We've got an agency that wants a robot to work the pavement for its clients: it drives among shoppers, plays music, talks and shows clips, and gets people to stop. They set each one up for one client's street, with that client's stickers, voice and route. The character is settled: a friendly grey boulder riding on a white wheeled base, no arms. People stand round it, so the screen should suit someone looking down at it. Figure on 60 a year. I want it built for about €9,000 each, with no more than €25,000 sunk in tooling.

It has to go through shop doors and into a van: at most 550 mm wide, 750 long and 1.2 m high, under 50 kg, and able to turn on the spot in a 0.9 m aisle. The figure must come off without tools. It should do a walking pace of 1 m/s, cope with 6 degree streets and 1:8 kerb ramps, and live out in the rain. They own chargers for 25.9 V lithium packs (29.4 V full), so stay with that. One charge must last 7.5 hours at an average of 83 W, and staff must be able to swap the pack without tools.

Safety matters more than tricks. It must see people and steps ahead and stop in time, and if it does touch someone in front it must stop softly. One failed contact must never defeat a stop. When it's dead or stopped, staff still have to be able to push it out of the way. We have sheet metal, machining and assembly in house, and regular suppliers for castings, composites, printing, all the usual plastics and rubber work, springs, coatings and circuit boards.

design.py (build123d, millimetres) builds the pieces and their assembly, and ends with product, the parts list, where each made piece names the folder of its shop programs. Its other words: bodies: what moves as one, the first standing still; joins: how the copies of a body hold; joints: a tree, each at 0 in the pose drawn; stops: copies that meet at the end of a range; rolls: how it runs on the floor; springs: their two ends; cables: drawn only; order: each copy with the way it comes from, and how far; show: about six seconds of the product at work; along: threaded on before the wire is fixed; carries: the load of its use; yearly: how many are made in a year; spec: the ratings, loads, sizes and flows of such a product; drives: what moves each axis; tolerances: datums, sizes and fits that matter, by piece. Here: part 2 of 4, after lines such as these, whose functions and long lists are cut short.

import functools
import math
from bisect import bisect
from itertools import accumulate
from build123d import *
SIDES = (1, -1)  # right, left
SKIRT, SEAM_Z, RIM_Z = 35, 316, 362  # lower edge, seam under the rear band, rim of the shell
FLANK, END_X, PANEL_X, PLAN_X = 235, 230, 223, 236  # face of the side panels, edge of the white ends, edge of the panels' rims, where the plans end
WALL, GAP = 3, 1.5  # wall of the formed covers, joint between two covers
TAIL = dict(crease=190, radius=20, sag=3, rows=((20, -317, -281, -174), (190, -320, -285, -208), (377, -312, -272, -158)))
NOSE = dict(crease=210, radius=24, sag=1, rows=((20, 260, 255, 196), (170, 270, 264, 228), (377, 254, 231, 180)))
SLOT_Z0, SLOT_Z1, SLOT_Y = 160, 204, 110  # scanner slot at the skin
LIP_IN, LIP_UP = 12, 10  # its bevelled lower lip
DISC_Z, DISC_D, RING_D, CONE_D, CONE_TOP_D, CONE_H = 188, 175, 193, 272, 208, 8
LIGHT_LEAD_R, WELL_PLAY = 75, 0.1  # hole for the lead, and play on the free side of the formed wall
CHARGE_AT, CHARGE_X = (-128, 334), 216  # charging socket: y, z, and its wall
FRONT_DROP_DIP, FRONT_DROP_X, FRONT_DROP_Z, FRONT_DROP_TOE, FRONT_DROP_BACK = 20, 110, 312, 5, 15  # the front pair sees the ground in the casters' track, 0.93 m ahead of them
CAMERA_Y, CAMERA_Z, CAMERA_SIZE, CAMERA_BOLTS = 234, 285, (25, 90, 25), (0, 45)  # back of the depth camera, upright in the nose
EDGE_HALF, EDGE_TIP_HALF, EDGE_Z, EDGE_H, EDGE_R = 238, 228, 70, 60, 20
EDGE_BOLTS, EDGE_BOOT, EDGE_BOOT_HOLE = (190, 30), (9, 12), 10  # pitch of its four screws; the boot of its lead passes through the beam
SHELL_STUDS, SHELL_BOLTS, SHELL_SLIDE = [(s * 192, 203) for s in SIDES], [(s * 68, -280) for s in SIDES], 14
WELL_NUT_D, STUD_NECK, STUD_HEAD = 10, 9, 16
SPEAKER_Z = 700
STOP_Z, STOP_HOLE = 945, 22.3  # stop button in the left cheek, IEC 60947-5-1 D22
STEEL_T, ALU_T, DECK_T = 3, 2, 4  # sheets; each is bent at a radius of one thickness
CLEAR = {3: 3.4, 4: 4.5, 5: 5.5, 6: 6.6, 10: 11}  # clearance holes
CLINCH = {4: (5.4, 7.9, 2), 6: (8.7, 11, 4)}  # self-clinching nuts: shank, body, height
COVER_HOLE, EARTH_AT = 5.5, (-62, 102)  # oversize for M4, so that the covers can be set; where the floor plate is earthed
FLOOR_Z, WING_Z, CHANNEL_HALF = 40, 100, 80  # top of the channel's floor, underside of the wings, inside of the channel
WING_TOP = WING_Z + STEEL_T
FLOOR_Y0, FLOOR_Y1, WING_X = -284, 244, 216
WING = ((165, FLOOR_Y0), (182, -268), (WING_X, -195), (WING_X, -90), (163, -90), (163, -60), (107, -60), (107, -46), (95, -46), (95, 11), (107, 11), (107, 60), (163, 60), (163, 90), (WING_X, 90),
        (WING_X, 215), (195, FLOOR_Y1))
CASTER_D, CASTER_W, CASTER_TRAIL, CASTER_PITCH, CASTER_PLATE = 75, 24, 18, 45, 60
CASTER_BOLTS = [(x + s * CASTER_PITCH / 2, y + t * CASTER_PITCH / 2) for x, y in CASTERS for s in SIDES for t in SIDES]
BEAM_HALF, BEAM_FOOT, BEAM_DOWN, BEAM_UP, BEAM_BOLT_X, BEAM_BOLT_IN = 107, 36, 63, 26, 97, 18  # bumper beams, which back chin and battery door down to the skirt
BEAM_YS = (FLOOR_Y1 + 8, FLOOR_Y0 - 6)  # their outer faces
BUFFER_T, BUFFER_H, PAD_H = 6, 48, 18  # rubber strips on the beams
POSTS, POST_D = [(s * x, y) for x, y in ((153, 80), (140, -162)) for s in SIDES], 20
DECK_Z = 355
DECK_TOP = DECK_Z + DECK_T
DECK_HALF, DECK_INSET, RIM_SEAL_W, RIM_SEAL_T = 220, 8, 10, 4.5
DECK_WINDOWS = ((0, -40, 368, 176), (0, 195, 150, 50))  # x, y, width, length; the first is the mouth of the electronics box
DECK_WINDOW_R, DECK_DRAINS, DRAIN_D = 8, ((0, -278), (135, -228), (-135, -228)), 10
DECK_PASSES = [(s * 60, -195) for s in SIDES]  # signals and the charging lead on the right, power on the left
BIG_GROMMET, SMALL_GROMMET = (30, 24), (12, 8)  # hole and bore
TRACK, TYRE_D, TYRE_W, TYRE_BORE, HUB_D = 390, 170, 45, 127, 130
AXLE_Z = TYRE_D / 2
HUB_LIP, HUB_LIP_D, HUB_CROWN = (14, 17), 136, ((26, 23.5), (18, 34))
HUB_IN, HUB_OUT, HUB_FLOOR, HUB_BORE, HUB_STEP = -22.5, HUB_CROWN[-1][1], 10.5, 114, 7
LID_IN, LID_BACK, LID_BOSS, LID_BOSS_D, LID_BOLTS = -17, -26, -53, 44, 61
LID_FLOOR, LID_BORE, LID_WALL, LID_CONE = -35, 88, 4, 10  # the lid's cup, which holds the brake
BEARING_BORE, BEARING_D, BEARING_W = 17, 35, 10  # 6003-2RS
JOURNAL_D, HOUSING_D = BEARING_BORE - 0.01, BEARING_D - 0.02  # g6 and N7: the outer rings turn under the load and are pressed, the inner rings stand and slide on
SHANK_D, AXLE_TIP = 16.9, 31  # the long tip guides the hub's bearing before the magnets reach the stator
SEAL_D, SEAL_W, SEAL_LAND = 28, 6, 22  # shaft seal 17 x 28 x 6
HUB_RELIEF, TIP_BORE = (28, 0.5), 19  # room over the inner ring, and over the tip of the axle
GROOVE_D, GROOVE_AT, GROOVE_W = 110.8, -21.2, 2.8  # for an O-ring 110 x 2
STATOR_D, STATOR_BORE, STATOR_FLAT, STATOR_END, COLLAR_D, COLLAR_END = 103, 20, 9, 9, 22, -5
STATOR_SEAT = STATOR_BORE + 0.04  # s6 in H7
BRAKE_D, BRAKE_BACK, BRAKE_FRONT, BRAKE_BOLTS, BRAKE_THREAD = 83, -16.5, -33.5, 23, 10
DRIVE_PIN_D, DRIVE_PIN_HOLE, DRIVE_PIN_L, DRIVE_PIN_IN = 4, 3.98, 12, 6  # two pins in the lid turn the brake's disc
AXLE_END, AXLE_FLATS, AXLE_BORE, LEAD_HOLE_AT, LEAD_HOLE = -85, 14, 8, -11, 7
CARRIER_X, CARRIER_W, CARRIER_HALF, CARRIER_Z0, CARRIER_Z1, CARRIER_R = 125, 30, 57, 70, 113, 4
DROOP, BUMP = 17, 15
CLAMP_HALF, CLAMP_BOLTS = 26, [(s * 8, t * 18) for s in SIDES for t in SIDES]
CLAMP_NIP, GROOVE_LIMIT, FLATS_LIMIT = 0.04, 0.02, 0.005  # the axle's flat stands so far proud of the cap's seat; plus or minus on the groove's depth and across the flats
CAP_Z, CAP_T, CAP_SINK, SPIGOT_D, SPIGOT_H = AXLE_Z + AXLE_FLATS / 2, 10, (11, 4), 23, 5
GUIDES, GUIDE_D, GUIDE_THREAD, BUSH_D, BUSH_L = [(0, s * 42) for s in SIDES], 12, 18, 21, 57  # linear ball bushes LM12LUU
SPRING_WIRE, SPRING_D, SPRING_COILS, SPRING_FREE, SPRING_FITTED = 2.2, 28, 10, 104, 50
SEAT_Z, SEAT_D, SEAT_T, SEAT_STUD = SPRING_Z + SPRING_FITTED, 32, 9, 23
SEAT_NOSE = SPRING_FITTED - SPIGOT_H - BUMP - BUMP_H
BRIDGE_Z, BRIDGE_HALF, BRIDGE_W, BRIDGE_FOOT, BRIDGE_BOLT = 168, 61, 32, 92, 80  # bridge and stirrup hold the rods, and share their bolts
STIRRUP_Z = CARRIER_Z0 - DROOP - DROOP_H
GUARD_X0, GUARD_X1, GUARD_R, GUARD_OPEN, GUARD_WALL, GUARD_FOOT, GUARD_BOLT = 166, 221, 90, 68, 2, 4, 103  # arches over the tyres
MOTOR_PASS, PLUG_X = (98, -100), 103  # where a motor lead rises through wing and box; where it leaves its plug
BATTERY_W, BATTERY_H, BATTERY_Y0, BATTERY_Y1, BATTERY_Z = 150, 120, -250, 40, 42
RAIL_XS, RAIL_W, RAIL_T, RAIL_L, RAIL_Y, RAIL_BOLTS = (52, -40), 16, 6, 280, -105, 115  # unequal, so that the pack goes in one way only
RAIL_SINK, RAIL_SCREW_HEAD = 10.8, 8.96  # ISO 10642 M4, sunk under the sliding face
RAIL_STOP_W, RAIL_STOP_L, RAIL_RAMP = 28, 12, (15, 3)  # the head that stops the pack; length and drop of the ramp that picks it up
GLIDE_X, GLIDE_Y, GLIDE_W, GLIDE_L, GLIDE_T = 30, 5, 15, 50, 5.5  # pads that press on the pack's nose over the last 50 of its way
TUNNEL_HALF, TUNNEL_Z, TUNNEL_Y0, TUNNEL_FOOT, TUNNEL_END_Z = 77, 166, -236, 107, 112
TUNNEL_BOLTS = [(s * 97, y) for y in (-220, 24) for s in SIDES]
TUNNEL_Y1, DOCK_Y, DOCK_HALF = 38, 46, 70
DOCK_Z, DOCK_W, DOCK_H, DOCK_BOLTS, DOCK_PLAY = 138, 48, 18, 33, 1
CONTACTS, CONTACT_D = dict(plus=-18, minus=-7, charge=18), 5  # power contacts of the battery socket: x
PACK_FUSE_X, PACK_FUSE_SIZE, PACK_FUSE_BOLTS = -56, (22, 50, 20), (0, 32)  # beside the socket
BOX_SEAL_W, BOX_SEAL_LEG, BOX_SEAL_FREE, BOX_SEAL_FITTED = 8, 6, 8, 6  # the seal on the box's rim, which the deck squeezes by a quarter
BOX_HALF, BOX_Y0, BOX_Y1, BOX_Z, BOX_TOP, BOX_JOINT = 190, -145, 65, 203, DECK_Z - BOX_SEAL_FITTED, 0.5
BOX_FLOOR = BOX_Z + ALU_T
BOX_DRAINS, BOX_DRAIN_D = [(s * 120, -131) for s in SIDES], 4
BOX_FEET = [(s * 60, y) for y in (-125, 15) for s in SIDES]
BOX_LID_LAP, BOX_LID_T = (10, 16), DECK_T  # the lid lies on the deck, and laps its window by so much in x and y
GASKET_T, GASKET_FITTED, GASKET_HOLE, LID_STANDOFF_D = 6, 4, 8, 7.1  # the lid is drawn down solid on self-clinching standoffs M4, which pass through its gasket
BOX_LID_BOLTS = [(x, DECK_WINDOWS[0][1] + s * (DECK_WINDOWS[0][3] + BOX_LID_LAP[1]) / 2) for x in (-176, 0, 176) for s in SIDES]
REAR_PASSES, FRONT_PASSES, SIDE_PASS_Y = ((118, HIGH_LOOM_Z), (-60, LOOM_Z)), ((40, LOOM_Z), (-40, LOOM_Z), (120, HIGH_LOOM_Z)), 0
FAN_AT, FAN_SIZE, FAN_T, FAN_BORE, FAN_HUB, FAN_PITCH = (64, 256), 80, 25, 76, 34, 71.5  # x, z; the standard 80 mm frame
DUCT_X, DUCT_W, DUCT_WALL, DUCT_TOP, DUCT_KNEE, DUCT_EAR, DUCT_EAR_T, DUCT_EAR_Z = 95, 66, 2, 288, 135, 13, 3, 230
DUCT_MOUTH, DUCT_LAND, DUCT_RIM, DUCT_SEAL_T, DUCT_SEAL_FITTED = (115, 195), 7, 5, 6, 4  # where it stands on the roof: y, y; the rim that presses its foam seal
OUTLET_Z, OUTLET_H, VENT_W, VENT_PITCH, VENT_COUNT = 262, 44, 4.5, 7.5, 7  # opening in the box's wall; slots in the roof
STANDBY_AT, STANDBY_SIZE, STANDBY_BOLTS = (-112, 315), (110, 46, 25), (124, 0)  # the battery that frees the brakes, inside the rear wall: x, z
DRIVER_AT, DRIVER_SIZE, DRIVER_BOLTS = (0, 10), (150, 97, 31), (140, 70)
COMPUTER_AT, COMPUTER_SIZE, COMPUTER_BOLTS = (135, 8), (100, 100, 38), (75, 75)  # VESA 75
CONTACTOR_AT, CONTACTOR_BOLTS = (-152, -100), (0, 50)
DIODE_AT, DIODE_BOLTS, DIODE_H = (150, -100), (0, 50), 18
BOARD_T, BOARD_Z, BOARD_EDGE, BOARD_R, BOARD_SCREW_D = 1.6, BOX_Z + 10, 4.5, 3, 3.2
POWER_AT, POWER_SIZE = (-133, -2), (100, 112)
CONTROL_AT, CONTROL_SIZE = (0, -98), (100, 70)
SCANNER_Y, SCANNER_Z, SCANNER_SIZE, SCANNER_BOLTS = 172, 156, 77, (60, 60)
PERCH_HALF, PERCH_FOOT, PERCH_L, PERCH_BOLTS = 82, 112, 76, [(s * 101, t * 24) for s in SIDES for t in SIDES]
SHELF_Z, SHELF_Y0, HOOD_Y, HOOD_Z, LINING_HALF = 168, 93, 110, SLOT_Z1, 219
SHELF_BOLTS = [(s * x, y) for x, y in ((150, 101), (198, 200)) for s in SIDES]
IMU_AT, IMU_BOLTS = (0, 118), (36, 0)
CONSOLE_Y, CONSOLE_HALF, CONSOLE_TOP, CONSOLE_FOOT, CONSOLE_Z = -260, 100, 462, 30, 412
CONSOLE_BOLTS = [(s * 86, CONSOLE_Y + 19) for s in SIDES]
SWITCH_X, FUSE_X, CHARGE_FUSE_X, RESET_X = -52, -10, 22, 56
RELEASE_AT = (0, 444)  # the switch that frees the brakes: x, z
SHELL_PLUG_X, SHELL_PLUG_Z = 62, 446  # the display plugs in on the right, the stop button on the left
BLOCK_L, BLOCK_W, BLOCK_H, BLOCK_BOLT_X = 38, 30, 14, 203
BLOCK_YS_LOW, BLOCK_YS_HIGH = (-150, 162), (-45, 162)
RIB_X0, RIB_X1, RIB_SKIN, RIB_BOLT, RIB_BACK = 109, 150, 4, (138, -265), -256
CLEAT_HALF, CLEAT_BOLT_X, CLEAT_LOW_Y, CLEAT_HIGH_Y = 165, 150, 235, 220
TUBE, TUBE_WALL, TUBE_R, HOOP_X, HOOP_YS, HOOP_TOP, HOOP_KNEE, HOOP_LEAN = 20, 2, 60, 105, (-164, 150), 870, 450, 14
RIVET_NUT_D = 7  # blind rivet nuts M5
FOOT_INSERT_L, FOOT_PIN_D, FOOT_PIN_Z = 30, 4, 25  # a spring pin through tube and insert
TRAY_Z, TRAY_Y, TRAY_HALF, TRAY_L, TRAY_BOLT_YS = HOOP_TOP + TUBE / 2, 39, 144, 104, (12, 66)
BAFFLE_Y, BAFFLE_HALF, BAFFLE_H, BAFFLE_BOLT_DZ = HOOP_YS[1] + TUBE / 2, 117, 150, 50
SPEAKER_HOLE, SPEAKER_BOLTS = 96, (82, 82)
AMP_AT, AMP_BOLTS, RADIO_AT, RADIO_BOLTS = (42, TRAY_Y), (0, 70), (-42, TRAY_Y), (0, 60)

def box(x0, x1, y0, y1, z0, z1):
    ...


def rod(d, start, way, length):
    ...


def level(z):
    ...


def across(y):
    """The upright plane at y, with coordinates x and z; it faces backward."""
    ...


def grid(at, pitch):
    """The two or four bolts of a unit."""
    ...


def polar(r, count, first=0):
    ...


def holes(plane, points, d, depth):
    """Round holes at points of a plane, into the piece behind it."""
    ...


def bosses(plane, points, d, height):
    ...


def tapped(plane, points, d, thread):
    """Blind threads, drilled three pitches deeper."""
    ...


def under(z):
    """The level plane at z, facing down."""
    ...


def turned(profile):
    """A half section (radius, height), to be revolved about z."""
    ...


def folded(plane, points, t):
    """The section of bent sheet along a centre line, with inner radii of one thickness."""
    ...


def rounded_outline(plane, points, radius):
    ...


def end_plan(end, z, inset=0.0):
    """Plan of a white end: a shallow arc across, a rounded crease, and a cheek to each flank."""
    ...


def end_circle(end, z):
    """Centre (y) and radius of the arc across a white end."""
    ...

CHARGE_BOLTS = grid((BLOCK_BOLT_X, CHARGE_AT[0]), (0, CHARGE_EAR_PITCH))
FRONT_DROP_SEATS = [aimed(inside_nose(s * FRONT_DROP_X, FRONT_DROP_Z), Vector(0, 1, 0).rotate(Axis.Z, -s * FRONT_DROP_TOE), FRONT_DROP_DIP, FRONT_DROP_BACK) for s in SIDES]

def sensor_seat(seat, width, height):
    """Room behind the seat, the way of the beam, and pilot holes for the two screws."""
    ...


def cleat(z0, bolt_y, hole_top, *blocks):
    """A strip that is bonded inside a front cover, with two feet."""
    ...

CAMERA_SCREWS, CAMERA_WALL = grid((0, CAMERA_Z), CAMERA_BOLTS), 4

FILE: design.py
def make_front_cleat():
    """Also the seat of the depth camera and of the front drop sensors."""
    half, rise = CAMERA_SIZE[0] / 2 + 1, CAMERA_SIZE[1] / 2 + 1
    pocket = box(-half - CAMERA_WALL, half + CAMERA_WALL, CAMERA_Y - CAMERA_WALL, 300, CAMERA_Z - rise - CAMERA_WALL, DECK_Z - 12)
    pads = [box(seat.origin.X - 24, seat.origin.X + 24, seat.origin.Y - 8, 300, FRONT_DROP_Z - 12, DECK_Z - 12) for seat in FRONT_DROP_SEATS]
    with BuildPart() as strip:
        add(cleat(DECK_Z - 18, CLEAT_HIGH_Y, DECK_Z, pocket, *pads))
        add(box(-half, half, CAMERA_Y, 300, CAMERA_Z - rise, CAMERA_Z + rise), mode=Mode.SUBTRACT)
        holes(across(CAMERA_Y - CAMERA_WALL), CAMERA_SCREWS, CLEAR[3], CAMERA_WALL)
        holes(across(CAMERA_Y - CAMERA_WALL), [(0, CAMERA_Z)], 18, CAMERA_WALL)
        for seat in FRONT_DROP_SEATS:
            sensor_seat(seat, 60, 15)
    return strip.part


# ================================================================== chassis
def both(points):
    return [(s * x, y) for x, y in points for s in SIDES]


BEAM_BOLTS = [(s * BEAM_BOLT_X, y - math.copysign(BEAM_BOLT_IN, y)) for y in BEAM_YS for s in SIDES]
BRIDGE_BOLTS = both([(CARRIER_X, s * BRIDGE_BOLT) for s in SIDES])
GUARD_BOLTS = both([(TRACK / 2, s * GUARD_BOLT) for s in SIDES])
RAIL_SCREWS = [(x, RAIL_Y + s * RAIL_BOLTS) for x in RAIL_XS for s in SIDES]
PERCH_SCREWS = [(x, SCANNER_Y + y) for x, y in PERCH_BOLTS]
SENSOR_SCREWS = grid(IMU_AT, IMU_BOLTS)
LOW_BLOCKS, HIGH_BLOCKS = ([(s * BLOCK_BOLT_X, y) for s in SIDES for y in ys] for ys in (BLOCK_YS_LOW, BLOCK_YS_HIGH))
LOW_COVER_BOLTS = LOW_BLOCKS + both([RIB_BOLT, (CLEAT_BOLT_X, CLEAT_LOW_Y)])
HIGH_COVER_BOLTS = HIGH_BLOCKS + both([RIB_BOLT, (CLEAT_BOLT_X, CLEAT_HIGH_Y)]) + CHARGE_BOLTS
HOOP_FEET = both([(HOOP_X, y) for y in HOOP_YS])


def hat(half, foot, low, high, t):
    """Centre line of a top-hat section whose feet lie on low and whose crown ends at high; half: inside."""
    right = [(half + t / 2, high - t / 2), (half + t / 2, low + t / 2), (foot, low + t / 2)]
    return [(-x, z) for x, z in right[::-1]] + right


def make_floor_plate():
    """A channel for the battery between two wings, under which the casters and stirrups hang."""
    t = STEEL_T
    right = [(CHANNEL_HALF + t / 2, FLOOR_Z - t / 2), (CHANNEL_HALF + t / 2, WING_Z + t / 2), (WING_X + 5, WING_Z + t / 2)]
    with BuildPart() as plate:
        extrude(folded(across(FLOOR_Y0 - 5), [(-x, z) for x, z in right[::-1]] + right, t), FLOOR_Y1 - FLOOR_Y0 + 10, dir=(0, 1, 0))
        extrude(rounded_outline(level(0), [*WING, *[(-x, y) for x, y in WING[::-1]]], 5), WING_TOP + 5, dir=(0, 0, 1), mode=Mode.INTERSECT)
        top = level(WING_TOP)
        holes(top, CASTER_BOLTS + BEAM_BOLTS, CLINCH[6][0], t)
        holes(top, BRIDGE_BOLTS + POSTS, CLEAR[6], t)
        holes(top, TUNNEL_BOLTS + SHELF_BOLTS, CLEAR[4], t)
        holes(top, LOW_COVER_BOLTS, COVER_HOLE, t)
        holes(top, both([MOTOR_PASS]), SMALL_GROMMET[0], t)
        holes(top, PERCH_SCREWS + GUARD_BOLTS, CLINCH[4][0], t)
        holes(level(FLOOR_Z), [*RAIL_SCREWS, EARTH_AT], CLINCH[4][0], t)
        holes(level(FLOOR_Z), SENSOR_SCREWS, CLEAR[3], t)
    return plate.part


def make_bumper_beam():
    """Its outer face is y = 0; it lies on z = 0. The front one carries the safety edge; on the rear one a rubber strip covers the holes."""
    t, middle = STEEL_T, (0, EDGE_Z - WING_TOP)
    with BuildPart() as beam:
        extrude(folded(Plane.YZ, ((-t / 2, -BEAM_DOWN), (-t / 2, t / 2), (t / 2 - BEAM_FOOT, t / 2), (t / 2 - BEAM_FOOT, BEAM_UP)), t), BEAM_HALF, both=True)
        holes(level(t), both([(BEAM_BOLT_X, -BEAM_BOLT_IN)]), CLEAR[6], t)
        holes(across(-t), grid(middle, EDGE_BOLTS), CLEAR[5], t)
        holes(across(-t), [middle], EDGE_BOOT_HOLE, t)
    return beam.part


def make_bumper_strip():
    with BuildPart() as strip:
        with BuildSketch():
            RectangleRounded(2 * BEAM_HALF - 4, BUFFER_H, 3)
        extrude(amount=BUFFER_T)
    return strip.part


def make_battery_pad():
    with BuildPart() as pad:
        with BuildSketch():
            RectangleRounded(BATTERY_W - 10, PAD_H, 3)
        extrude(amount=BUFFER_T)
    return pad.part


POST_L, POST_THREAD = DECK_Z - WING_TOP, 16


def make_post():
    with BuildPart() as post:
        with BuildSketch():
            Circle(POST_D / 2)
        extrude(amount=POST_L)
        chamfer(post.edges().filter_by(GeomType.CIRCLE), 0.5)
        tapped(level(POST_L), [(0, 0)], 6, POST_THREAD)
        tapped(under(0), [(0, 0)], 6, POST_THREAD)
    return post.part


def deck_outline(less):
    with BuildSketch() as outline:
        add([end_plan(end, DECK_Z, DECK_INSET + less) for end in (TAIL, NOSE)])
        Rectangle(2 * PLAN_X, 200)
        Rectangle(2 * (DECK_HALF - less), 800, mode=Mode.INTERSECT)
    return outline.sketch


def make_deck():
    with BuildPart() as deck:
        with BuildSketch():
            add(deck_outline(0))
            for x, y, width, length in DECK_WINDOWS:
                with Locations((x, y)):
                    RectangleRounded(width, length, DECK_WINDOW_R, mode=Mode.SUBTRACT)
            for x, y in SHELL_STUDS:
                with Locations((x, y - SHELL_SLIDE)):
                    Circle(STUD_HEAD / 2 + 1, mode=Mode.SUBTRACT)
                    with Locations((0, SHELL_SLIDE / 2)):
                        SlotCenterToCenter(SHELL_SLIDE + 1, STUD_NECK + 0.6, rotation=90, mode=Mode.SUBTRACT)
        extrude(amount=DECK_T)
        top = level(DECK_T)
        holes(top, POSTS + HOOP_FEET, CLEAR[6], DECK_T)
        holes(top, SHELL_BOLTS, CLINCH[6][0], DECK_T)
        holes(top, HIGH_COVER_BOLTS, COVER_HOLE, DECK_T)
        holes(top, CONSOLE_BOLTS, CLEAR[4], DECK_T)
        holes(top, BOX_LID_BOLTS, LID_STANDOFF_D, DECK_T)
        holes(top, DECK_PASSES, BIG_GROMMET[0], DECK_T)
        holes(top, DECK_DRAINS, DRAIN_D, DECK_T)
    return deck.part


CONSOLE_FITTINGS = [(x, CONSOLE_Z) for x in (FUSE_X, CHARGE_FUSE_X, RESET_X)] + both([(SHELL_PLUG_X, SHELL_PLUG_Z)])


def make_console():
    """Panel for main switch, brake release, fuses and the shell's two plugs; the magnets of the shell's flap hold on it."""
    t = STEEL_T
    with BuildPart() as console:
        extrude(folded(Plane.YZ, ((CONSOLE_Y + t / 2, CONSOLE_TOP), (CONSOLE_Y + t / 2, DECK_TOP + t / 2), (CONSOLE_Y + CONSOLE_FOOT, DECK_TOP + t / 2)), t), CONSOLE_HALF, both=True)
        fillet(console.edges().filter_by(Axis.Y).group_by(Axis.Z)[-1], 8)
        holes(across(CONSOLE_Y), [(SWITCH_X, CONSOLE_Z), RELEASE_AT], STOP_HOLE, t)
        holes(across(CONSOLE_Y), CONSOLE_FITTINGS, 16.3, t)
        holes(level(DECK_TOP + t), CONSOLE_BOLTS, CLINCH[4][0], t)
    return console.part


def make_battery_rail(ramp=RAIL_RAMP):
    """The pack rides up its ramp, slides on it, and stops against its head."""
    stop = BATTERY_Y1 - RAIL_Y
    with BuildPart() as rail:
        with BuildSketch():
            half = ((RAIL_W / 2 - 3, -RAIL_L / 2), (RAIL_W / 2, 12 - RAIL_L / 2), (RAIL_W / 2, stop), (RAIL_STOP_W / 2, stop), (RAIL_STOP_W / 2, stop + RAIL_STOP_L))
            Polygon(*half, *[(-x, y) for x, y in half[::-1]], align=None)
        extrude(amount=RAIL_T)
        with Locations(*[(0, s * RAIL_BOLTS, RAIL_T) for s in SIDES]):
            CounterSinkHole(CLEAR[4] / 2, RAIL_SINK / 2, counter_sink_angle=90)
        if ramp:
            with BuildSketch(Plane.YZ):
                Polygon((-RAIL_L / 2, RAIL_T - ramp[1]), (ramp[0] - RAIL_L / 2, RAIL_T), (-RAIL_L / 2, RAIL_T), align=None)
            extrude(amount=RAIL_W, both=True, mode=Mode.SUBTRACT)
    return rail.part


PACK_FUSE_SCREWS = grid((PACK_FUSE_X, DOCK_Z), PACK_FUSE_BOLTS)


def make_battery_tunnel():
    """Guides the pack, carries its socket and fuse on the end flange and the electronics on its back."""
    t, top = ALU_T, TUNNEL_Z + ALU_T
    with BuildPart() as tunnel:
        extrude(folded(across(TUNNEL_Y0), hat(TUNNEL_HALF, TUNNEL_FOOT, WING_TOP, top, t), t), TUNNEL_Y1 - TUNNEL_Y0, dir=(0, 1, 0))
        extrude(folded(Plane.YZ, ((TUNNEL_Y1, top - t / 2), (DOCK_Y - t / 2, top - t / 2), (DOCK_Y - t / 2, TUNNEL_END_Z)), t), DOCK_HALF, both=True)
        with BuildSketch(level(WING_TOP)):
            with Locations(*both([(MOTOR_PASS[0] + 10, MOTOR_PASS[1])])):
                SlotCenterToCenter(20, 20)
            with Locations(*both([(TUNNEL_FOOT, -PLUG_L / 2 - 7)])):  # for the motor's plug and lead, which rise with the wheel
                RectangleRounded(28, 2 * PLUG_L + 14, 4)
        extrude(amount=t, mode=Mode.SUBTRACT)
        with BuildSketch(across(DOCK_Y)):
            with Locations((0, DOCK_Z)):
                RectangleRounded(DOCK_W + 0.6, DOCK_H + 0.6, 2)
        extrude(amount=t, mode=Mode.SUBTRACT)
        holes(across(DOCK_Y - t), both([(DOCK_BOLTS, DOCK_Z)]) + PACK_FUSE_SCREWS, CLEAR[4], t)
        holes(level(top), BOX_FEET, CLEAR[4], t)
        holes(level(WING_TOP + t), TUNNEL_BOLTS, CLINCH[4][0], t)
    return tunnel.part


def board_holes(at, size):
    return grid(at, (size[0] - 2 * BOARD_EDGE, size[1] - 2 * BOARD_EDGE))


BOARD_SCREWS = board_holes(POWER_AT, POWER_SIZE) + board_holes(CONTROL_AT, CONTROL_SIZE)
FLANGE_SCREWS, COMPUTER_SCREWS = grid(DRIVER_AT, DRIVER_BOLTS) + grid(CONTACTOR_AT, CONTACTOR_BOLTS) + grid(DIODE_AT, DIODE_BOLTS), grid(COMPUTER_AT, COMPUTER_BOLTS)
FAN_SCREWS, STANDBY_SCREWS, DUCT_SCREWS = grid(FAN_AT, (FAN_PITCH, FAN_PITCH)), grid(STANDBY_AT, STANDBY_BOLTS), grid((DUCT_X, DUCT_EAR_Z), (DUCT_W + DUCT_EAR, 0))


def make_electronics_box():
    """A deep tray, sealed against the deck, which the fan keeps under filtered air. Its corner joints and the duct's rim get a bead of sealant."""
    t = ALU_T
    low, x, relief = BOX_Z + t / 2, BOX_HALF - t / 2, BOX_Z + 3 * t
    with BuildPart() as case:
        extrude(folded(across(BOX_Y0 + 3 * t), ((-x, BOX_TOP), (-x, low), (x, low), (x, BOX_TOP)), t), BOX_Y1 - BOX_Y0 - 6 * t, dir=(0, 1, 0))
        extrude(folded(Plane.YZ, ((BOX_Y0 + t / 2, BOX_TOP), (BOX_Y0 + t / 2, low), (BOX_Y1 - t / 2, low), (BOX_Y1 - t / 2, BOX_TOP)), t), BOX_HALF - 3 * t, both=True)
        for s, y in zip(SIDES, (BOX_Y0, BOX_Y1 - t)):
            add(box(s * (BOX_HALF - t), s * BOX_HALF, BOX_Y0 + t + BOX_JOINT, BOX_Y1 - t - BOX_JOINT, relief, BOX_TOP))
            add(box(t - BOX_HALF, BOX_HALF - t, y, y + t, relief, BOX_TOP))
        floor = level(BOX_FLOOR)
        holes(floor, BOX_FEET + COMPUTER_SCREWS, CLEAR[4], t)
        holes(floor, FLANGE_SCREWS, CLINCH[4][0], t)
        holes(floor, BOARD_SCREWS, 4.2, t)
        holes(floor, both([MOTOR_PASS]), 16.3, t)
        holes(floor, BOX_DRAINS, BOX_DRAIN_D, t)
        holes(across(BOX_Y0), [FAN_AT], FAN_BORE, t)
        holes(across(BOX_Y0), FAN_SCREWS + STANDBY_SCREWS, CLINCH[4][0], t)
        holes(across(BOX_Y1 - t), DUCT_SCREWS, CLINCH[4][0], t)
        with BuildSketch(across(BOX_Y1)):
            with Locations((DUCT_X, OUTLET_Z)):
                RectangleRounded(DUCT_W - 4 * DUCT_WALL, OUTLET_H, 4)
        extrude(amount=t, mode=Mode.SUBTRACT)
        holes(across(BOX_Y0), REAR_PASSES, BIG_GROMMET[0], t)
        holes(across(BOX_Y1 - t), FRONT_PASSES, BIG_GROMMET[0], t)
        for face in (BOX_HALF, t - BOX_HALF):
            holes(Plane.YZ.offset(face), [(SIDE_PASS_Y, DISC_Z + LIGHT_LEAD_R)], SMALL_GROMMET[0], t)
        holes(Plane.YZ.offset(BOX_HALF), [CHARGE_AT], SMALL_GROMMET[0], t)
    return case.part


ROOF_Z = HOOD_Z + ALU_T
DUCT_Z, DUCT_Y, DUCT_L = ROOF_Z + DUCT_SEAL_FITTED, sum(DUCT_MOUTH) / 2, DUCT_MOUTH[1] - DUCT_MOUTH[0]


def duct_mouth(z, less):
    with BuildSketch(level(z)) as mouth:
        with Locations((DUCT_X, DUCT_Y)):
            RectangleRounded(DUCT_W - 2 * less, DUCT_L - 2 * less, 2)
    return mouth.sketch


def make_air_duct():
    """Turns the box's warm air down and out of the base; rain can't climb it."""
    w, end = DUCT_WALL, DUCT_MOUTH[1]
    with BuildPart() as duct:
        with BuildSketch(Plane.YZ.offset(DUCT_X)):
            Polygon((BOX_Y1, DUCT_Z), (end, DUCT_Z), (end, DUCT_TOP - end + DUCT_KNEE), (DUCT_KNEE, DUCT_TOP), (BOX_Y1, DUCT_TOP), align=None)
            fillet([v for v in vertices() if v.X > BOX_Y1 and v.Y > DUCT_Z], 20)
        extrude(amount=DUCT_W / 2, both=True)
        offset(amount=-w, openings=duct.faces().sort_by(Axis.Y)[0])
        extrude(duct_mouth(DUCT_Z, 0), DUCT_RIM)
        extrude(duct_mouth(DUCT_Z, DUCT_LAND), DUCT_RIM, mode=Mode.SUBTRACT)
        for s, (x, z) in zip(SIDES, DUCT_SCREWS):
            add(box(x - s * DUCT_EAR / 2, x + s * (DUCT_EAR / 2 + 1), BOX_Y1, BOX_Y1 + DUCT_EAR_T, z - DUCT_EAR / 2, z + DUCT_EAR / 2))
        holes(across(BOX_Y1), DUCT_SCREWS, CLEAR[4], DUCT_EAR_T)
    return duct.part


def make_duct_seal():
    with BuildPart() as seal:
        extrude(duct_mouth(0, 0), DUCT_SEAL_T)
        extrude(duct_mouth(0, DUCT_LAND), DUCT_SEAL_T, mode=Mode.SUBTRACT)
    return seal.part


def over_window(t, hole, frame):
    """A plate, or a frame, that laps the deck's window over the electronics box."""
    x, y, width, length = DECK_WINDOWS[0]
    with BuildPart() as plate:
        with BuildSketch():
            with Locations((x, y)):
                RectangleRounded(width + 2 * BOX_LID_LAP[0], length + 2 * BOX_LID_LAP[1], DECK_WINDOW_R)
                if frame:
                    RectangleRounded(width, length, DECK_WINDOW_R, mode=Mode.SUBTRACT)
        extrude(amount=t)
        holes(level(t), BOX_LID_BOLTS, hole, t)
    return plate.part


def make_box_lid():
    return over_window(BOX_LID_T, CLEAR[4], frame=False)


def make_box_gasket():
    """Of soft closed-cell EPDM sponge (ASTM D1056 2A1), which the lid squeezes by a third."""
    return over_window(GASKET_T, GASKET_HOLE, frame=True)


def board(size):
    with BuildPart() as plate:
        with BuildSketch():
            RectangleRounded(*size, BOARD_R)
        extrude(amount=BOARD_T)
        holes(level(BOARD_T), board_holes((0, 0), size), BOARD_SCREW_D, BOARD_T)
    return plate.part


def make_power_board():
    return board(POWER_SIZE)


def make_control_board():
    return board(CONTROL_SIZE)


def make_scanner_bracket():
    with BuildPart() as bracket:
        extrude(folded(across(0), hat(PERCH_HALF, PERCH_FOOT, WING_TOP, SCANNER_Z, ALU_T), ALU_T), PERCH_L / 2, both=True)
        holes(level(SCANNER_Z), grid((0, 0), SCANNER_BOLTS), CLEAR[3], ALU_T)
        holes(level(WING_TOP + ALU_T), PERCH_BOLTS, CLEAR[4], ALU_T)
    return bracket.part


def lining_outline(z, inset):
    with BuildSketch() as outline:
        add(end_plan(NOSE, z, inset))
        with Locations((0, SHELF_Y0)):
            Rectangle(2 * LINING_HALF, 300, align=(Align.CENTER, Align.MIN), mode=Mode.INTERSECT)
    return outline.sketch


def make_slot_shelf():
    centre, radius = end_circle(NOSE, SLOT_Z0)
    with BuildPart() as shelf:
        with BuildSketch():
            add(lining_outline(SHELF_Z, WALL + 1))
            with Locations((0, centre)):
                Circle(radius - LIP_IN - 6.5, mode=Mode.INTERSECT)
            with Locations((0, SCANNER_Y)):
                RectangleRounded(SCANNER_SIZE + 3, SCANNER_SIZE + 3, 6, mode=Mode.SUBTRACT)
        extrude(amount=ALU_T)
        holes(level(ALU_T), SHELF_BOLTS, CLEAR[4], ALU_T)
    return shelf.part


def make_slot_hood():
    """Back wall and roof of the scanner slot; the cooling air leaves through slots in the roof."""
    t, low = ALU_T, SHELF_Z + 1.5 * ALU_T
    with BuildPart() as hood:
        extrude(folded(Plane.YZ, ((SHELF_Y0 - 1, low), (HOOD_Y + t / 2, low), (HOOD_Y + t / 2, HOOD_Z + t / 2), (300, HOOD_Z + t / 2)), t), PLAN_X, both=True)
        extrude(lining_outline(HOOD_Z + t, WALL + 1), HOOD_Z + 10, dir=(0, 0, 1), mode=Mode.INTERSECT)
        holes(level(low + t / 2), SHELF_BOLTS[:2], CLEAR[4], t)
        with BuildSketch(level(HOOD_Z)):
            with Locations((DUCT_X, DUCT_Y)):
                with GridLocations(VENT_PITCH, 0, VENT_COUNT, 1):
                    SlotOverall(DUCT_L - 2 * DUCT_LAND, VENT_W, rotation=90)
        extrude(amount=t, mode=Mode.SUBTRACT)
    return hood.part


# ================================================================== drive wheels; z is the axis and points outward
LID_SCREWS, LID_THREAD, JACK_HOLES = polar(LID_BOLTS, 6, 30), 11, polar(LID_BOLTS, 2)
BRAKE_SCREWS, DRIVE_PINS = polar(BRAKE_BOLTS, 3, 60), polar(BRAKE_BOLTS, 2, 90)
HUB_SEAT = HUB_FLOOR + BEARING_W
HUB_OUTSIDE = ((HUB_D / 2 - 0.5, HUB_IN), (HUB_D / 2, HUB_IN + 0.5), (HUB_D / 2, HUB_LIP[0]), (HUB_LIP_D / 2, HUB_LIP[0]), (HUB_LIP_D / 2, HUB_LIP[1] - 0.5), (HUB_LIP_D / 2 - 0.5, HUB_LIP[1]),
               (HUB_D / 2 - 5, HUB_LIP[1]), *HUB_CROWN)
HUB_INSIDE = ((HUB_BORE / 2 + 0.5, HUB_IN), (HUB_BORE / 2, HUB_IN + 1), (HUB_BORE / 2, HUB_STEP), (HUB_BORE / 2 - 4, HUB_STEP), (HUB_BORE / 2 - 4, HUB_FLOOR), (HOUSING_D / 2 + 0.5, HUB_FLOOR),
              (HOUSING_D / 2, HUB_FLOOR + 0.5), (HOUSING_D / 2, HUB_SEAT), (HUB_RELIEF[0] / 2, HUB_SEAT), (HUB_RELIEF[0] / 2, HUB_SEAT + HUB_RELIEF[1]),
              (TIP_BORE / 2, HUB_SEAT + HUB_RELIEF[1]), (TIP_BORE / 2, AXLE_TIP + 1))
LID_SPIGOT, LID_SEAT, CUP_BACK = HUB_BORE / 2 - 0.02, LID_FLOOR - BEARING_W, LID_FLOOR - LID_WALL
LID_FRONT = ((LID_SPIGOT - 0.5, LID_IN), (LID_SPIGOT, LID_IN - 0.5), (LID_SPIGOT, HUB_IN), (HUB_LIP_D / 2, HUB_IN))
LID_REAR = ((LID_BOSS_D / 2 - 0.5, LID_BOSS), (LID_BOSS_D / 2, LID_BOSS + 0.5), (LID_BOSS_D / 2, CUP_BACK - LID_CONE), (LID_BOSS_D / 2 + LID_CONE, CUP_BACK), (LID_BORE / 2 + LID_WALL - 2, CUP_BACK),
            (LID_BORE / 2 + LID_WALL, CUP_BACK + 2), (LID_BORE / 2 + LID_WALL, LID_BACK), (HUB_LIP_D / 2 - 0.5, LID_BACK), (HUB_LIP_D / 2, LID_BACK + 0.5))
SEAL_SEAT = LID_SEAT - 0.5 - SEAL_W

LID_INSIDE = ((LID_BORE / 2 + 1, LID_IN), (LID_BORE / 2, LID_IN - 1), (LID_BORE / 2, LID_FLOOR), (HOUSING_D / 2 + 0.5, LID_FLOOR), (HOUSING_D / 2, LID_FLOOR - 0.5), (HOUSING_D / 2, LID_SEAT),
              (SEAL_D / 2 + 0.3, LID_SEAT), (SEAL_D / 2, LID_SEAT - 0.5), (SEAL_D / 2, SEAL_SEAT), (SEAL_LAND / 2, SEAL_SEAT), (SEAL_LAND / 2, LID_BOSS))
FLATS_END, BORE_END = CARRIER_X + CARRIER_W / 2 - TRACK / 2, LEAD_HOLE_AT + LEAD_HOLE / 2
AXLE_INNER = ((SHANK_D / 2 - 0.5, AXLE_END), (SHANK_D / 2, AXLE_END + 1), (SHANK_D / 2, FLATS_END), (JOURNAL_D / 2, FLATS_END + 1), (JOURNAL_D / 2, LID_FLOOR), (COLLAR_D / 2, LID_FLOOR))
AXLE_OUTER = ((JOURNAL_D / 2 - 0.6, AXLE_TIP), (JOURNAL_D / 2, AXLE_TIP - 1), (JOURNAL_D / 2, STATOR_END), (STATOR_SEAT / 2 - 0.5, STATOR_END), (STATOR_SEAT / 2, STATOR_END - 0.5),
              (STATOR_SEAT / 2, COLLAR_END), (COLLAR_D / 2, COLLAR_END))


def make_wheel_hub():
    with BuildPart() as hub:
        revolve(turned([*HUB_OUTSIDE, (0, HUB_OUT), (0, AXLE_TIP + 1), *HUB_INSIDE[::-1]]), Axis.Z)
        tapped(under(HUB_IN), LID_SCREWS, 4, LID_THREAD)
    return hub.part


def make_wheel_lid():
    """Closes motor and brake; its rim traps the tyre against the hub's lip, and has two M4 threads to jack it off."""
    with BuildPart() as lid:
        revolve(turned([*LID_FRONT, *LID_REAR[::-1], *LID_INSIDE[::-1]]), Axis.Z)
        revolve(turned(((GROOVE_D / 2, GROOVE_AT), (HUB_D / 2, GROOVE_AT), (HUB_D / 2, GROOVE_AT + GROOVE_W), (GROOVE_D / 2, GROOVE_AT + GROOVE_W))), Axis.Z, mode=Mode.SUBTRACT)
        holes(level(HUB_IN), LID_SCREWS, CLEAR[4], 5)
        holes(level(HUB_IN), JACK_HOLES, 4, 5)
        holes(level(LID_FLOOR), DRIVE_PINS, DRIVE_PIN_HOLE, DRIVE_PIN_IN + 0.5)
    return lid.part


def make_axle():
    with BuildPart() as axle:
        revolve(turned([(0, AXLE_END), *AXLE_INNER, *AXLE_OUTER[::-1], (0, AXLE_TIP)]), Axis.Z)
        holes(under(AXLE_END), [(0, 0)], AXLE_BORE, BORE_END - AXLE_END)
        holes(Plane.YZ.offset(COLLAR_D / 2), [(0, LEAD_HOLE_AT)], LEAD_HOLE, COLLAR_D / 2)
        for s in SIDES:
            add(box(s * AXLE_FLATS / 2, s * COLLAR_D, -10, 10, AXLE_END, FLATS_END), mode=Mode.SUBTRACT)
        add(box(STATOR_FLAT, COLLAR_D, -10, 10, COLLAR_END, STATOR_END), mode=Mode.SUBTRACT)
    return axle.part


# ================================================================== suspension, built about the middle of the carrier
CLAMP_TOP, GROOVE_Z, GROOVE_WIDTH, CLAMP_THREAD = CAP_Z - CLAMP_NIP, AXLE_Z - AXLE_FLATS / 2, BEARING_BORE, 16
WELL_HALF = CLAMP_HALF + 1


def make_wheel_carrier():
    """The axle's clamp, between two towers in which the bushes are bonded."""
    with BuildPart() as carrier:
        with BuildSketch(level(CARRIER_Z0)):
            RectangleRounded(CARRIER_W, 2 * CARRIER_HALF, CARRIER_R)
        extrude(amount=CARRIER_Z1 - CARRIER_Z0)
        add(box(-CARRIER_W, CARRIER_W, -WELL_HALF, WELL_HALF, CLAMP_TOP, CARRIER_Z1), mode=Mode.SUBTRACT)
        add(box(-CARRIER_W, CARRIER_W, -GROOVE_WIDTH / 2, GROOVE_WIDTH / 2, GROOVE_Z, CAP_Z), mode=Mode.SUBTRACT)
        tapped(level(CLAMP_TOP), CLAMP_BOLTS, 6, CLAMP_THREAD)
        with Locations(*[(x, y, CARRIER_Z1) for x, y in GUIDES]):
            CounterSinkHole(BUSH_D / 2, BUSH_D / 2 + 0.5, counter_sink_angle=90)
    return carrier.part


def make_clamp_cap():
    """Nips the axle's flats and is drawn down solid on the carrier (8 N m), which keeps the towers parallel; its spigot centres the spring and meets the bump stop."""
    with BuildPart() as cap:
        with BuildSketch():
            RectangleRounded(CARRIER_W, 2 * CLAMP_HALF, CARRIER_R)
        extrude(amount=CAP_T)
        bosses(level(CAP_T), [(0, 0)], SPIGOT_D, SPIGOT_H)
        chamfer(cap.edges().sort_by(Axis.Z)[-1], 0.5)
        holes(level(CAP_T), CLAMP_BOLTS, CLEAR[6], CAP_T)
        holes(level(CAP_T), CLAMP_BOLTS, *CAP_SINK)
    return cap.part


def make_guide_stirrup():
    """Hangs under the wing, and carries the rods and the droop stop."""
    t = STEEL_T
    with BuildPart() as stirrup:
        extrude(folded(Plane.YZ, [(y, -z) for y, z in hat(BRIDGE_HALF, BRIDGE_FOOT, -WING_Z, t - STIRRUP_Z, t)], t), BRIDGE_W / 2, both=True)
        holes(level(WING_Z), [(0, s * BRIDGE_BOLT) for s in SIDES], CLINCH[6][0], t)
        holes(level(STIRRUP_Z), GUIDES, CLEAR[6], t)
        holes(level(STIRRUP_Z), [(0, 0)], 4, t)
    return stirrup.part


def make_spring():  # a coil of 1.4 N/mm that presses with 75 N, drawn as the ring that it fills
    with BuildPart() as spring:
        with BuildSketch():
            Circle(SPRING_D / 2)
            Circle(SPRING_D / 2 - SPRING_WIRE, mode=Mode.SUBTRACT)
        extrude(amount=SPRING_FITTED)
    return spring.part


SEAT_BELOW = ((SPIGOT_D / 2 - 1, -SEAT_NOSE), (SPIGOT_D / 2, 1 - SEAT_NOSE), (SPIGOT_D / 2, 0), (SEAT_D / 2, 0))
SEAT_ABOVE = ((4, SEAT_T + SEAT_STUD), (5, SEAT_T + SEAT_STUD - 1), (5, SEAT_T), (SEAT_D / 2, SEAT_T))
SEAT_RELIEF, SEAT_RELIEF_D, SEAT_THREAD = 3, 7.7, 12


def make_spring_seat():
    """Two nuts on its M10 stud set the preload, and the height of the bump stop with it; the collar meets the lower nut before the wheel can reach its guard."""
    with BuildPart() as seat:
        revolve(turned([(0, -SEAT_NOSE), *SEAT_BELOW, *SEAT_ABOVE[::-1], (0, SEAT_T + SEAT_STUD)]), Axis.Z)
        revolve(turned(((SEAT_RELIEF_D / 2, SEAT_T), (6, SEAT_T), (6, SEAT_T + SEAT_RELIEF), (SEAT_RELIEF_D / 2, SEAT_T + SEAT_RELIEF))), Axis.Z, mode=Mode.SUBTRACT)
        tapped(under(-SEAT_NOSE), [(0, 0)], 6, SEAT_THREAD)
    return seat.part


def make_spring_bridge():
    t = STEEL_T
    with BuildPart() as bridge:
        extrude(folded(Plane.YZ, hat(BRIDGE_HALF, BRIDGE_FOOT, WING_TOP, BRIDGE_Z + t, t), t), BRIDGE_W / 2, both=True)
        holes(level(BRIDGE_Z + t), [(0, 0)], CLEAR[10], t)
        holes(level(BRIDGE_Z + t), GUIDES, CLEAR[6], t)
        holes(level(WING_TOP + t), [(0, s * BRIDGE_BOLT) for s in SIDES], CLEAR[6], t)
    return bridge.part


def make_wheel_guard():
    """Keeps the tyre's spray out of the base; built in its place on the right."""
    centre = (0, AXLE_Z + BUMP)
    with BuildPart() as guard:
        with BuildSketch(Plane.YZ.offset(GUARD_X0)):
            with Locations(centre):
                Circle(GUARD_R + GUARD_WALL)
        extrude(amount=GUARD_X1 - GUARD_X0)
        add(box(TRACK / 2 - 18, TRACK / 2 + 18, -GUARD_BOLT - 9, GUARD_BOLT + 9, WING_TOP, WING_TOP + GUARD_FOOT))
        holes(Plane.YZ.offset(GUARD_X1), [centre], 2 * GUARD_R, GUARD_X1 - GUARD_X0 - GUARD_WALL)
        holes(Plane.YZ.offset(GUARD_X1), [centre], 2 * GUARD_OPEN, GUARD_X1 - GUARD_X0)
        split(bisect_by=level(WING_TOP))
        holes(level(WING_TOP + GUARD_FOOT), GUARD_BOLTS[::2], CLEAR[4], GUARD_FOOT)
    return guard.part


# ================================================================== upper frame
HOOP_LINE = ((HOOP_YS[0], DECK_TOP), (HOOP_YS[0], HOOP_KNEE), (HOOP_YS[0] + (HOOP_TOP - HOOP_KNEE) * math.tan(math.radians(HOOP_LEAN)), HOOP_TOP), (HOOP_YS[1], HOOP_TOP), (HOOP_YS[1], DECK_TOP))
TRAY_BOLTS = both([(HOOP_X, y) for y in TRAY_BOLT_YS])
BAFFLE_BOLTS = both([(HOOP_X, SPEAKER_Z + s * BAFFLE_BOLT_DZ) for s in SIDES])
TRAY_SCREWS = grid(AMP_AT, AMP_BOLTS) + grid(RADIO_AT, RADIO_BOLTS)
SPEAKER_SCREWS = grid((0, SPEAKER_Z), SPEAKER_BOLTS)
TRAY_LIP, DAMPER_T = 34, 10


def make_hoop():
    with BuildPart() as hoop:
        with BuildLine(Plane.YZ) as line:
            FilletPolyline(*HOOP_LINE, radius=TUBE_R)
        with BuildSketch(level(DECK_TOP)):
            with Locations((0, HOOP_YS[0])):
                RectangleRounded(TUBE, TUBE, TUBE_WALL)
                Rectangle(TUBE - 2 * TUBE_WALL, TUBE - 2 * TUBE_WALL, mode=Mode.SUBTRACT)
        sweep(path=line.wire())
        holes(level(TRAY_Z + 1), [(0, y) for y in TRAY_BOLT_YS], RIVET_NUT_D, TUBE / 2)
        for y in HOOP_YS:
            holes(across(y - TUBE / 2), [(0, DECK_TOP + FOOT_PIN_Z)], FOOT_PIN_D, TUBE)
        holes(across(HOOP_YS[1]), [(0, z) for _, z in BAFFLE_BOLTS[::2]], RIVET_NUT_D, TUBE)
    return hoop.part


def make_top_tray():
    t = ALU_T
    x, z = TRAY_HALF - t / 2, TRAY_Z + t / 2
    with BuildPart() as tray:
        extrude(folded(across(TRAY_Y), ((-x, z - TRAY_LIP), (-x, z), (x, z), (x, z - TRAY_LIP)), t), TRAY_L / 2, both=True)
        fillet(tray.edges().filter_by(Axis.X).group_by(Axis.Z)[0], 6)
        holes(level(TRAY_Z + t), TRAY_BOLTS, CLEAR[5], t)
        holes(level(TRAY_Z + t), TRAY_SCREWS, CLEAR[4], t)
    return tray.part


def make_damping_pad():
    with BuildPart() as pad:
        with BuildSketch():
            RectangleRounded(50, 24, 4)
        extrude(amount=DAMPER_T)
    return pad.part


def make_speaker_baffle():
    with BuildPart() as baffle:
        with BuildSketch():
            RectangleRounded(2 * BAFFLE_HALF, BAFFLE_H, 8)
            Circle(SPEAKER_HOLE / 2, mode=Mode.SUBTRACT)
        extrude(amount=ALU_T)
        holes(level(ALU_T), [(x, z - SPEAKER_Z) for x, z in BAFFLE_BOLTS], CLEAR[5], ALU_T)
        holes(level(ALU_T), grid((0, 0), SPEAKER_BOLTS), CLINCH[4][0], ALU_T)
    return baffle.part


# ================================================================== bought parts
HEADS = {"ISO7380": {3: (5.7, 1.65), 4: (7.6, 2.2), 5: (9.5, 2.75), 6: (10.5, 3.3)}, "ISO4762": {6: (10, 6)}, "TAPPING": {2.9: (5.5, 2.4)}}


def make_turned(*profile):
    with BuildPart() as part:
        revolve(turned(profile), Axis.Z)
    return part.part


def make_ring(bore, d, z0, z1):
    return make_turned((bore / 2, z0), (d / 2, z0), (d / 2, z1), (bore / 2, z1))


@functools.cache
def make_screw(standard, d, length):
    if standard == "ISO10642":
        return make_turned((0, -length), (d / 2, -length), (d / 2, -0.62 * d), (1.12 * d, 0), (0, 0))
    head, high = HEADS[standard][d]
    crown = head / 2 if standard == "ISO4762" else head / 4
    return make_turned((0, -length), (d / 2, -length), (d / 2, 0), (head / 2, 0), (head / 2, high / 3), (crown, high), (0, high))


def make_hexagon(flats, bore, height):
    with BuildPart() as nut:
        with BuildSketch():
            RegularPolygon(flats / 2, 6, major_radius=False)
            Circle(bore / 2, mode=Mode.SUBTRACT)
        extrude(amount=height)
    return nut.part


def make_clinch_nut(d):
    shank, body, height = CLINCH[d]
    return make_turned((d / 2, -0.9), (shank / 2, -0.9), (shank / 2, 0), (body / 2, 0), (body / 2, height), (d / 2, height))


def make_magnet(d, height):
    return make_turned((0, 0), (d / 2, 0), (d / 2, height), (0, height))


def make_thumb_screw(length):
    return make_turned((0, -length), (3, -length), (3, 0), (6, 0), (6, 9), (10, 9), (10, 15), (0, 15))


def make_shell_stud():
    """Its shoulder bears on the well nut at z = 0; its head catches under the deck."""
    neck = -DECK_T - 0.3
    return make_turned((0, 16), (2.5, 16), (2.5, 0), (STUD_NECK / 2, 0), (STUD_NECK / 2, neck), (STUD_HEAD / 2 - 1, neck), (STUD_HEAD / 2, neck - 1), (STUD_HEAD / 2, neck - 3), (0, neck - 3))


def make_grommet(size, wall):
    """For a wall from z = 0 to wall."""
    hole, bore = size[0] / 2, size[1] / 2
    lip = hole + 1
    return make_turned((bore, -2), (hole, -2), (lip, 0), (hole, 0), (hole, wall), (lip, wall), (hole, wall + 2), (bore, wall + 2))


def make_gland():
    with BuildPart() as gland:
        add(make_turned((3.6, -8), (8, -8), (8, 0), (9.5, 0), (9.5, 18), (7, 22), (3.6, 22)))
        add(make_hexagon(19, 8, 4))
    return gland.part


def make_well_nut():  # drawn before its screw swells it behind the shell's floor
    return make_turned((2.5, DECK_TOP - RIM_Z), (7, DECK_TOP - RIM_Z), (7, 0), (WELL_NUT_D / 2, 0), (WELL_NUT_D / 2, 13), (2.5, 13))


def make_rim_seal():
    with BuildPart() as seal:
        with BuildSketch():
            add(deck_outline(1))
            add(deck_outline(1 + RIM_SEAL_W), mode=Mode.SUBTRACT)
        extrude(amount=RIM_SEAL_T)
    return seal.part


def make_box_seal():  # drawn free, and its hollow bulb as solid
    """Its groove grips the rim of the electronics box."""
    width, length = 2 * BOX_HALF - ALU_T, BOX_Y1 - BOX_Y0 - ALU_T
    with BuildPart() as seal:
        for across_it, height, mode in ((BOX_SEAL_W, BOX_SEAL_LEG + BOX_SEAL_FREE, Mode.ADD), (ALU_T - 0.2, BOX_SEAL_LEG, Mode.SUBTRACT)):
            with BuildSketch(level(BOX_TOP - BOX_SEAL_LEG)):
                with Locations((0, (BOX_Y0 + BOX_Y1) / 2)):
                    Rectangle(width + across_it, length + across_it)
                    Rectangle(width - across_it, length - across_it, mode=Mode.SUBTRACT)
            extrude(amount=height, mode=mode)
    return seal.part


def make_buffer(d, height, thread, stud):
    """A rubber buffer that hangs from z = 0 by its stud."""
    return make_turned((0, -height), (d / 2, -height), (d / 2, 0), (thread / 2, 0), (thread / 2, stud), (0, stud))


def make_guide_bush():  # its balls are left out, and its bore is drawn clear of the rod
    return make_ring(GUIDE_D + 0.04, BUSH_D - 0.03, 0, BUSH_L)


GUIDE_L = BRIDGE_Z - STIRRUP_Z


def make_guide_rod():
    with BuildPart() as guide:
        add(rod(GUIDE_D, (0, 0, 0), (0, 0, 1), GUIDE_L))
        chamfer(guide.edges().filter_by(GeomType.CIRCLE), 0.5)
        holes(level(GUIDE_L), [(0, 0)], 6, GUIDE_THREAD)
        holes(under(0), [(0, 0)], 6, GUIDE_THREAD)
    return guide.part


def make_tyre():
    r, w = TYRE_D / 2, TYRE_W / 2
    with BuildPart() as tyre:
        with BuildSketch(Plane.XZ):
            Polygon((TYRE_BORE / 2, -w), (r, -w), (r, w), (HUB_LIP_D / 2 + 1, w), (HUB_LIP_D / 2 + 1, HUB_LIP[0]), (TYRE_BORE / 2, HUB_LIP[0]), align=None)
            fillet(vertices().group_by(Axis.X)[-1], 9)
        revolve(axis=Axis.Z)
    return tyre.part


ENCODER_LEAD, ENCODER_T = (22, -7), 3


def make_stator():
    """Laminations on a carrier with a flat in its bore and three posts for the brake, and the end turns of 27 coils."""
    with BuildPart() as stator:
        add(make_turned((0, COLLAR_END), (30, COLLAR_END), (30, -12), (STATOR_D / 2, -12), (STATOR_D / 2, 6), (30, 6), (30, 0), (15, 0), (15, STATOR_END), (0, STATOR_END)))
        bosses(level(BRAKE_BACK), BRAKE_SCREWS, 9, COLLAR_END - BRAKE_BACK)
        holes(level(0), BRAKE_SCREWS, CLEAR[4], -BRAKE_BACK)
        holes(level(0), [ENCODER_LEAD], 4, -COLLAR_END)
        with BuildSketch(level(-15)):
            with PolarLocations(40, 27):
                RectangleRounded(17, 6, 2.5)
        extrude(amount=24)
        with BuildSketch(level(-15)):
            Circle(STATOR_BORE / 2)
            with Locations((STATOR_FLAT + 0.05, 0)):
                Rectangle(5, 20, align=(Align.MIN, Align.CENTER), mode=Mode.SUBTRACT)
        extrude(amount=30, mode=Mode.SUBTRACT)
    return stator.part


def make_magnet_ring():
    """Back iron with 30 magnets."""
    with BuildPart() as rotor:
        add(make_ring(STATOR_D + 1.2, HUB_BORE - 0.06, HUB_STEP - 20, HUB_STEP))
        with BuildSketch(level(HUB_STEP - 20)):
            with PolarLocations(STATOR_D / 2, 30):
                Rectangle(5.6, 1.2)
        extrude(amount=20, mode=Mode.SUBTRACT)
    return rotor.part


def make_encoder_head():
    with BuildPart() as head:
        add(box(18, 26, -12, -2.4, 0, HUB_FLOOR - ENCODER_T - 1))
    return head.part


def make_brake_body():  # coil, springs, armature and pressure plate are drawn as one
    """Centred on the axle's collar, and screwed to the stator."""
    bore, z = COLLAR_D / 2 + 0.05, BRAKE_FRONT
    with BuildPart() as brake:
        add(make_turned((bore + 0.5, BRAKE_BACK), (BRAKE_D / 2, BRAKE_BACK), (BRAKE_D / 2, z), (29, z), (29, z + 2), (37, z + 2), (37, z + 6), (bore, z + 6), (bore, BRAKE_BACK - 0.5)))
        holes(level(BRAKE_BACK), BRAKE_SCREWS, 4, BRAKE_THREAD)
    return brake.part


def make_brake_disc():  # drawn released
    z = BRAKE_FRONT
    with BuildPart() as disc:
        add(make_turned((12, z), (28, z), (28, z + 2.2), (36, z + 2.2), (36, z + 5.8), (12, z + 5.8)))
        holes(level(z + 6), DRIVE_PINS, DRIVE_PIN_D + 0.2, 6)
    return disc.part


def make_drive_pin():
    r = DRIVE_PIN_D / 2
    return make_turned((0, 0), (r - 0.4, 0), (r, 0.4), (r, DRIVE_PIN_L - 0.4), (r - 0.4, DRIVE_PIN_L), (0, DRIVE_PIN_L))


PLUG_STUB, PLUG_OUT, PLUG_L = 15, TRACK / 2 + AXLE_END - PLUG_X, 22


def make_motor_plug():  # the socket in the axle and the plug on the lead are drawn as one
    """Potted in the axle at z = 0; its lead leaves along y."""
    with BuildPart() as plug:
        add(make_turned((0, -PLUG_OUT - 7), (6.5, -PLUG_OUT - 7), (6.5, 0), (AXLE_BORE / 2 - 0.05, 0), (AXLE_BORE / 2 - 0.05, PLUG_STUB), (0, PLUG_STUB)))
        add(rod(11, (0, 0, -PLUG_OUT), (0, 1, 0), PLUG_L))
    return plug.part


def make_caster_plate():
    """The caster's plate and fork are built on its swivel axis, with z = 0 on the ground."""
    with BuildPart() as plate:
        with BuildSketch(level(WING_Z)):
            RectangleRounded(CASTER_PLATE, CASTER_PLATE, 6)
        extrude(amount=-3)
        holes(level(WING_Z), grid((0, 0), (CASTER_PITCH, CASTER_PITCH)), CLEAR[6], 3)
        add(make_turned((0, 80), (9, 80), (9, 82.9), (6, 82.9), (6, 92), (22, 92), (22, 97), (0, 97)))
    return plate.part


def make_caster_fork():
    r, half = CASTER_D / 2, CASTER_W / 2 + 1
    with BuildPart() as fork:
        with BuildSketch(Plane.YZ):
            Polygon((15, 86), (15, 76), (10 - CASTER_TRAIL, r - 8), (-8 - CASTER_TRAIL, r - 8), (-8 - CASTER_TRAIL, 60), (-22, 86), align=None)
            fillet(vertices().group_by(Axis.Y)[0], 7)
        extrude(amount=half + 2.5, both=True)
        add(box(-half, half, -50, 50, 0, 83), mode=Mode.SUBTRACT)
        add(make_ring(12.2, 44, 83, 91.9))
        holes(level(92), [(0, 0)], 12.2, 10)
        add(rod(8, (-half - 3.5, -CASTER_TRAIL, r), (1, 0, 0), 2 * half + 7))
    return fork.part


def make_caster_wheel():
    r, w = CASTER_D / 2, CASTER_W / 2
    with BuildPart() as wheel:
        with BuildSketch(Plane.XZ):
            half = ((4.05, w + 0.8), (10, w + 0.8), (12, w - 4), (24, w - 4), (26, w), (r, w))
            Polygon(*half, *[(u, -v) for u, v in half[::-1]], align=None)
            fillet(vertices().group_by(Axis.X)[-1], 6)
        revolve(axis=Axis.Z)
    return wheel.part


DOCK_BACK, DOCK_NOSE, CONTACT_TIP = DOCK_Y + 18, BATTERY_Y1 - 5, BATTERY_Y1 - 16
CONTACT_ATS = [(x, DOCK_Z) for x in CONTACTS.values()]


def make_battery():
    with BuildPart() as pack:
        with BuildSketch(across(BATTERY_Y1)):
            with Locations((0, BATTERY_Z + BATTERY_H / 2)):
                RectangleRounded(BATTERY_W, BATTERY_H, 6)
        extrude(amount=BATTERY_Y1 - BATTERY_Y0)
        for x in RAIL_XS:
            add(box(x - RAIL_W / 2 - 0.5, x + RAIL_W / 2 + 0.5, BATTERY_Y0, BATTERY_Y1, BATTERY_Z, FLOOR_Z + RAIL_T), mode=Mode.SUBTRACT)
        with BuildSketch(across(BATTERY_Y1)):
            with Locations((0, DOCK_Z)):
                Rectangle(DOCK_W + 2 * DOCK_PLAY, DOCK_H + 2 * DOCK_PLAY)
        extrude(amount=BATTERY_Y1 - DOCK_NOSE + DOCK_PLAY, mode=Mode.SUBTRACT)
        holes(across(CONTACT_TIP - DOCK_PLAY), CONTACT_ATS, CONTACT_D, BATTERY_Y1 - CONTACT_TIP)
        with BuildSketch(level(140)):
            with Locations((0, BATTERY_Y0)):
                RectangleRounded(110, 64, 14)
                RectangleRounded(90, 48, 7, mode=Mode.SUBTRACT)
        extrude(amount=12)
    return pack.part


def make_battery_socket():
    with BuildPart() as socket:
        with BuildSketch(across(DOCK_BACK)):
            with Locations((0, DOCK_Z)):
                RectangleRounded(DOCK_W, DOCK_H, 2)
        extrude(amount=DOCK_BACK - DOCK_NOSE)
        chamfer(socket.faces().sort_by(Axis.Y)[0].edges(), 1.5)
        add(box(-DOCK_BOLTS - 6, DOCK_BOLTS + 6, DOCK_Y, DOCK_Y + 7, DOCK_Z - 11, DOCK_Z + 11))
        holes(across(DOCK_Y), both([(DOCK_BOLTS, DOCK_Z)]), 4, 7)
        holes(across(DOCK_NOSE), CONTACT_ATS, CONTACT_D, DOCK_BACK - DOCK_NOSE)
    return socket.part


def make_contact_pin():  # it floats 1 mm in its socket, which is drawn tight round it
    r = CONTACT_D / 2
    return make_turned((0, 0), (r - 1.5, 0), (r, 3), (r, DOCK_BACK - CONTACT_TIP), (0, DOCK_BACK - CONTACT_TIP))


def make_battery_glide():
    """Hangs from z = 0; its rear end is skived as a lead-in."""
    with BuildPart() as glide:
        with BuildSketch(Plane.YZ):
            Polygon((GLIDE_L / 2, 0), (-GLIDE_L / 2, 0), (-GLIDE_L / 2, -2), (15 - GLIDE_L / 2, -GLIDE_T), (GLIDE_L / 2, -GLIDE_T), align=None)
        extrude(amount=GLIDE_W / 2, both=True)
    return glide.part


UNIT_THREAD, FLANGE_T = 8, 6
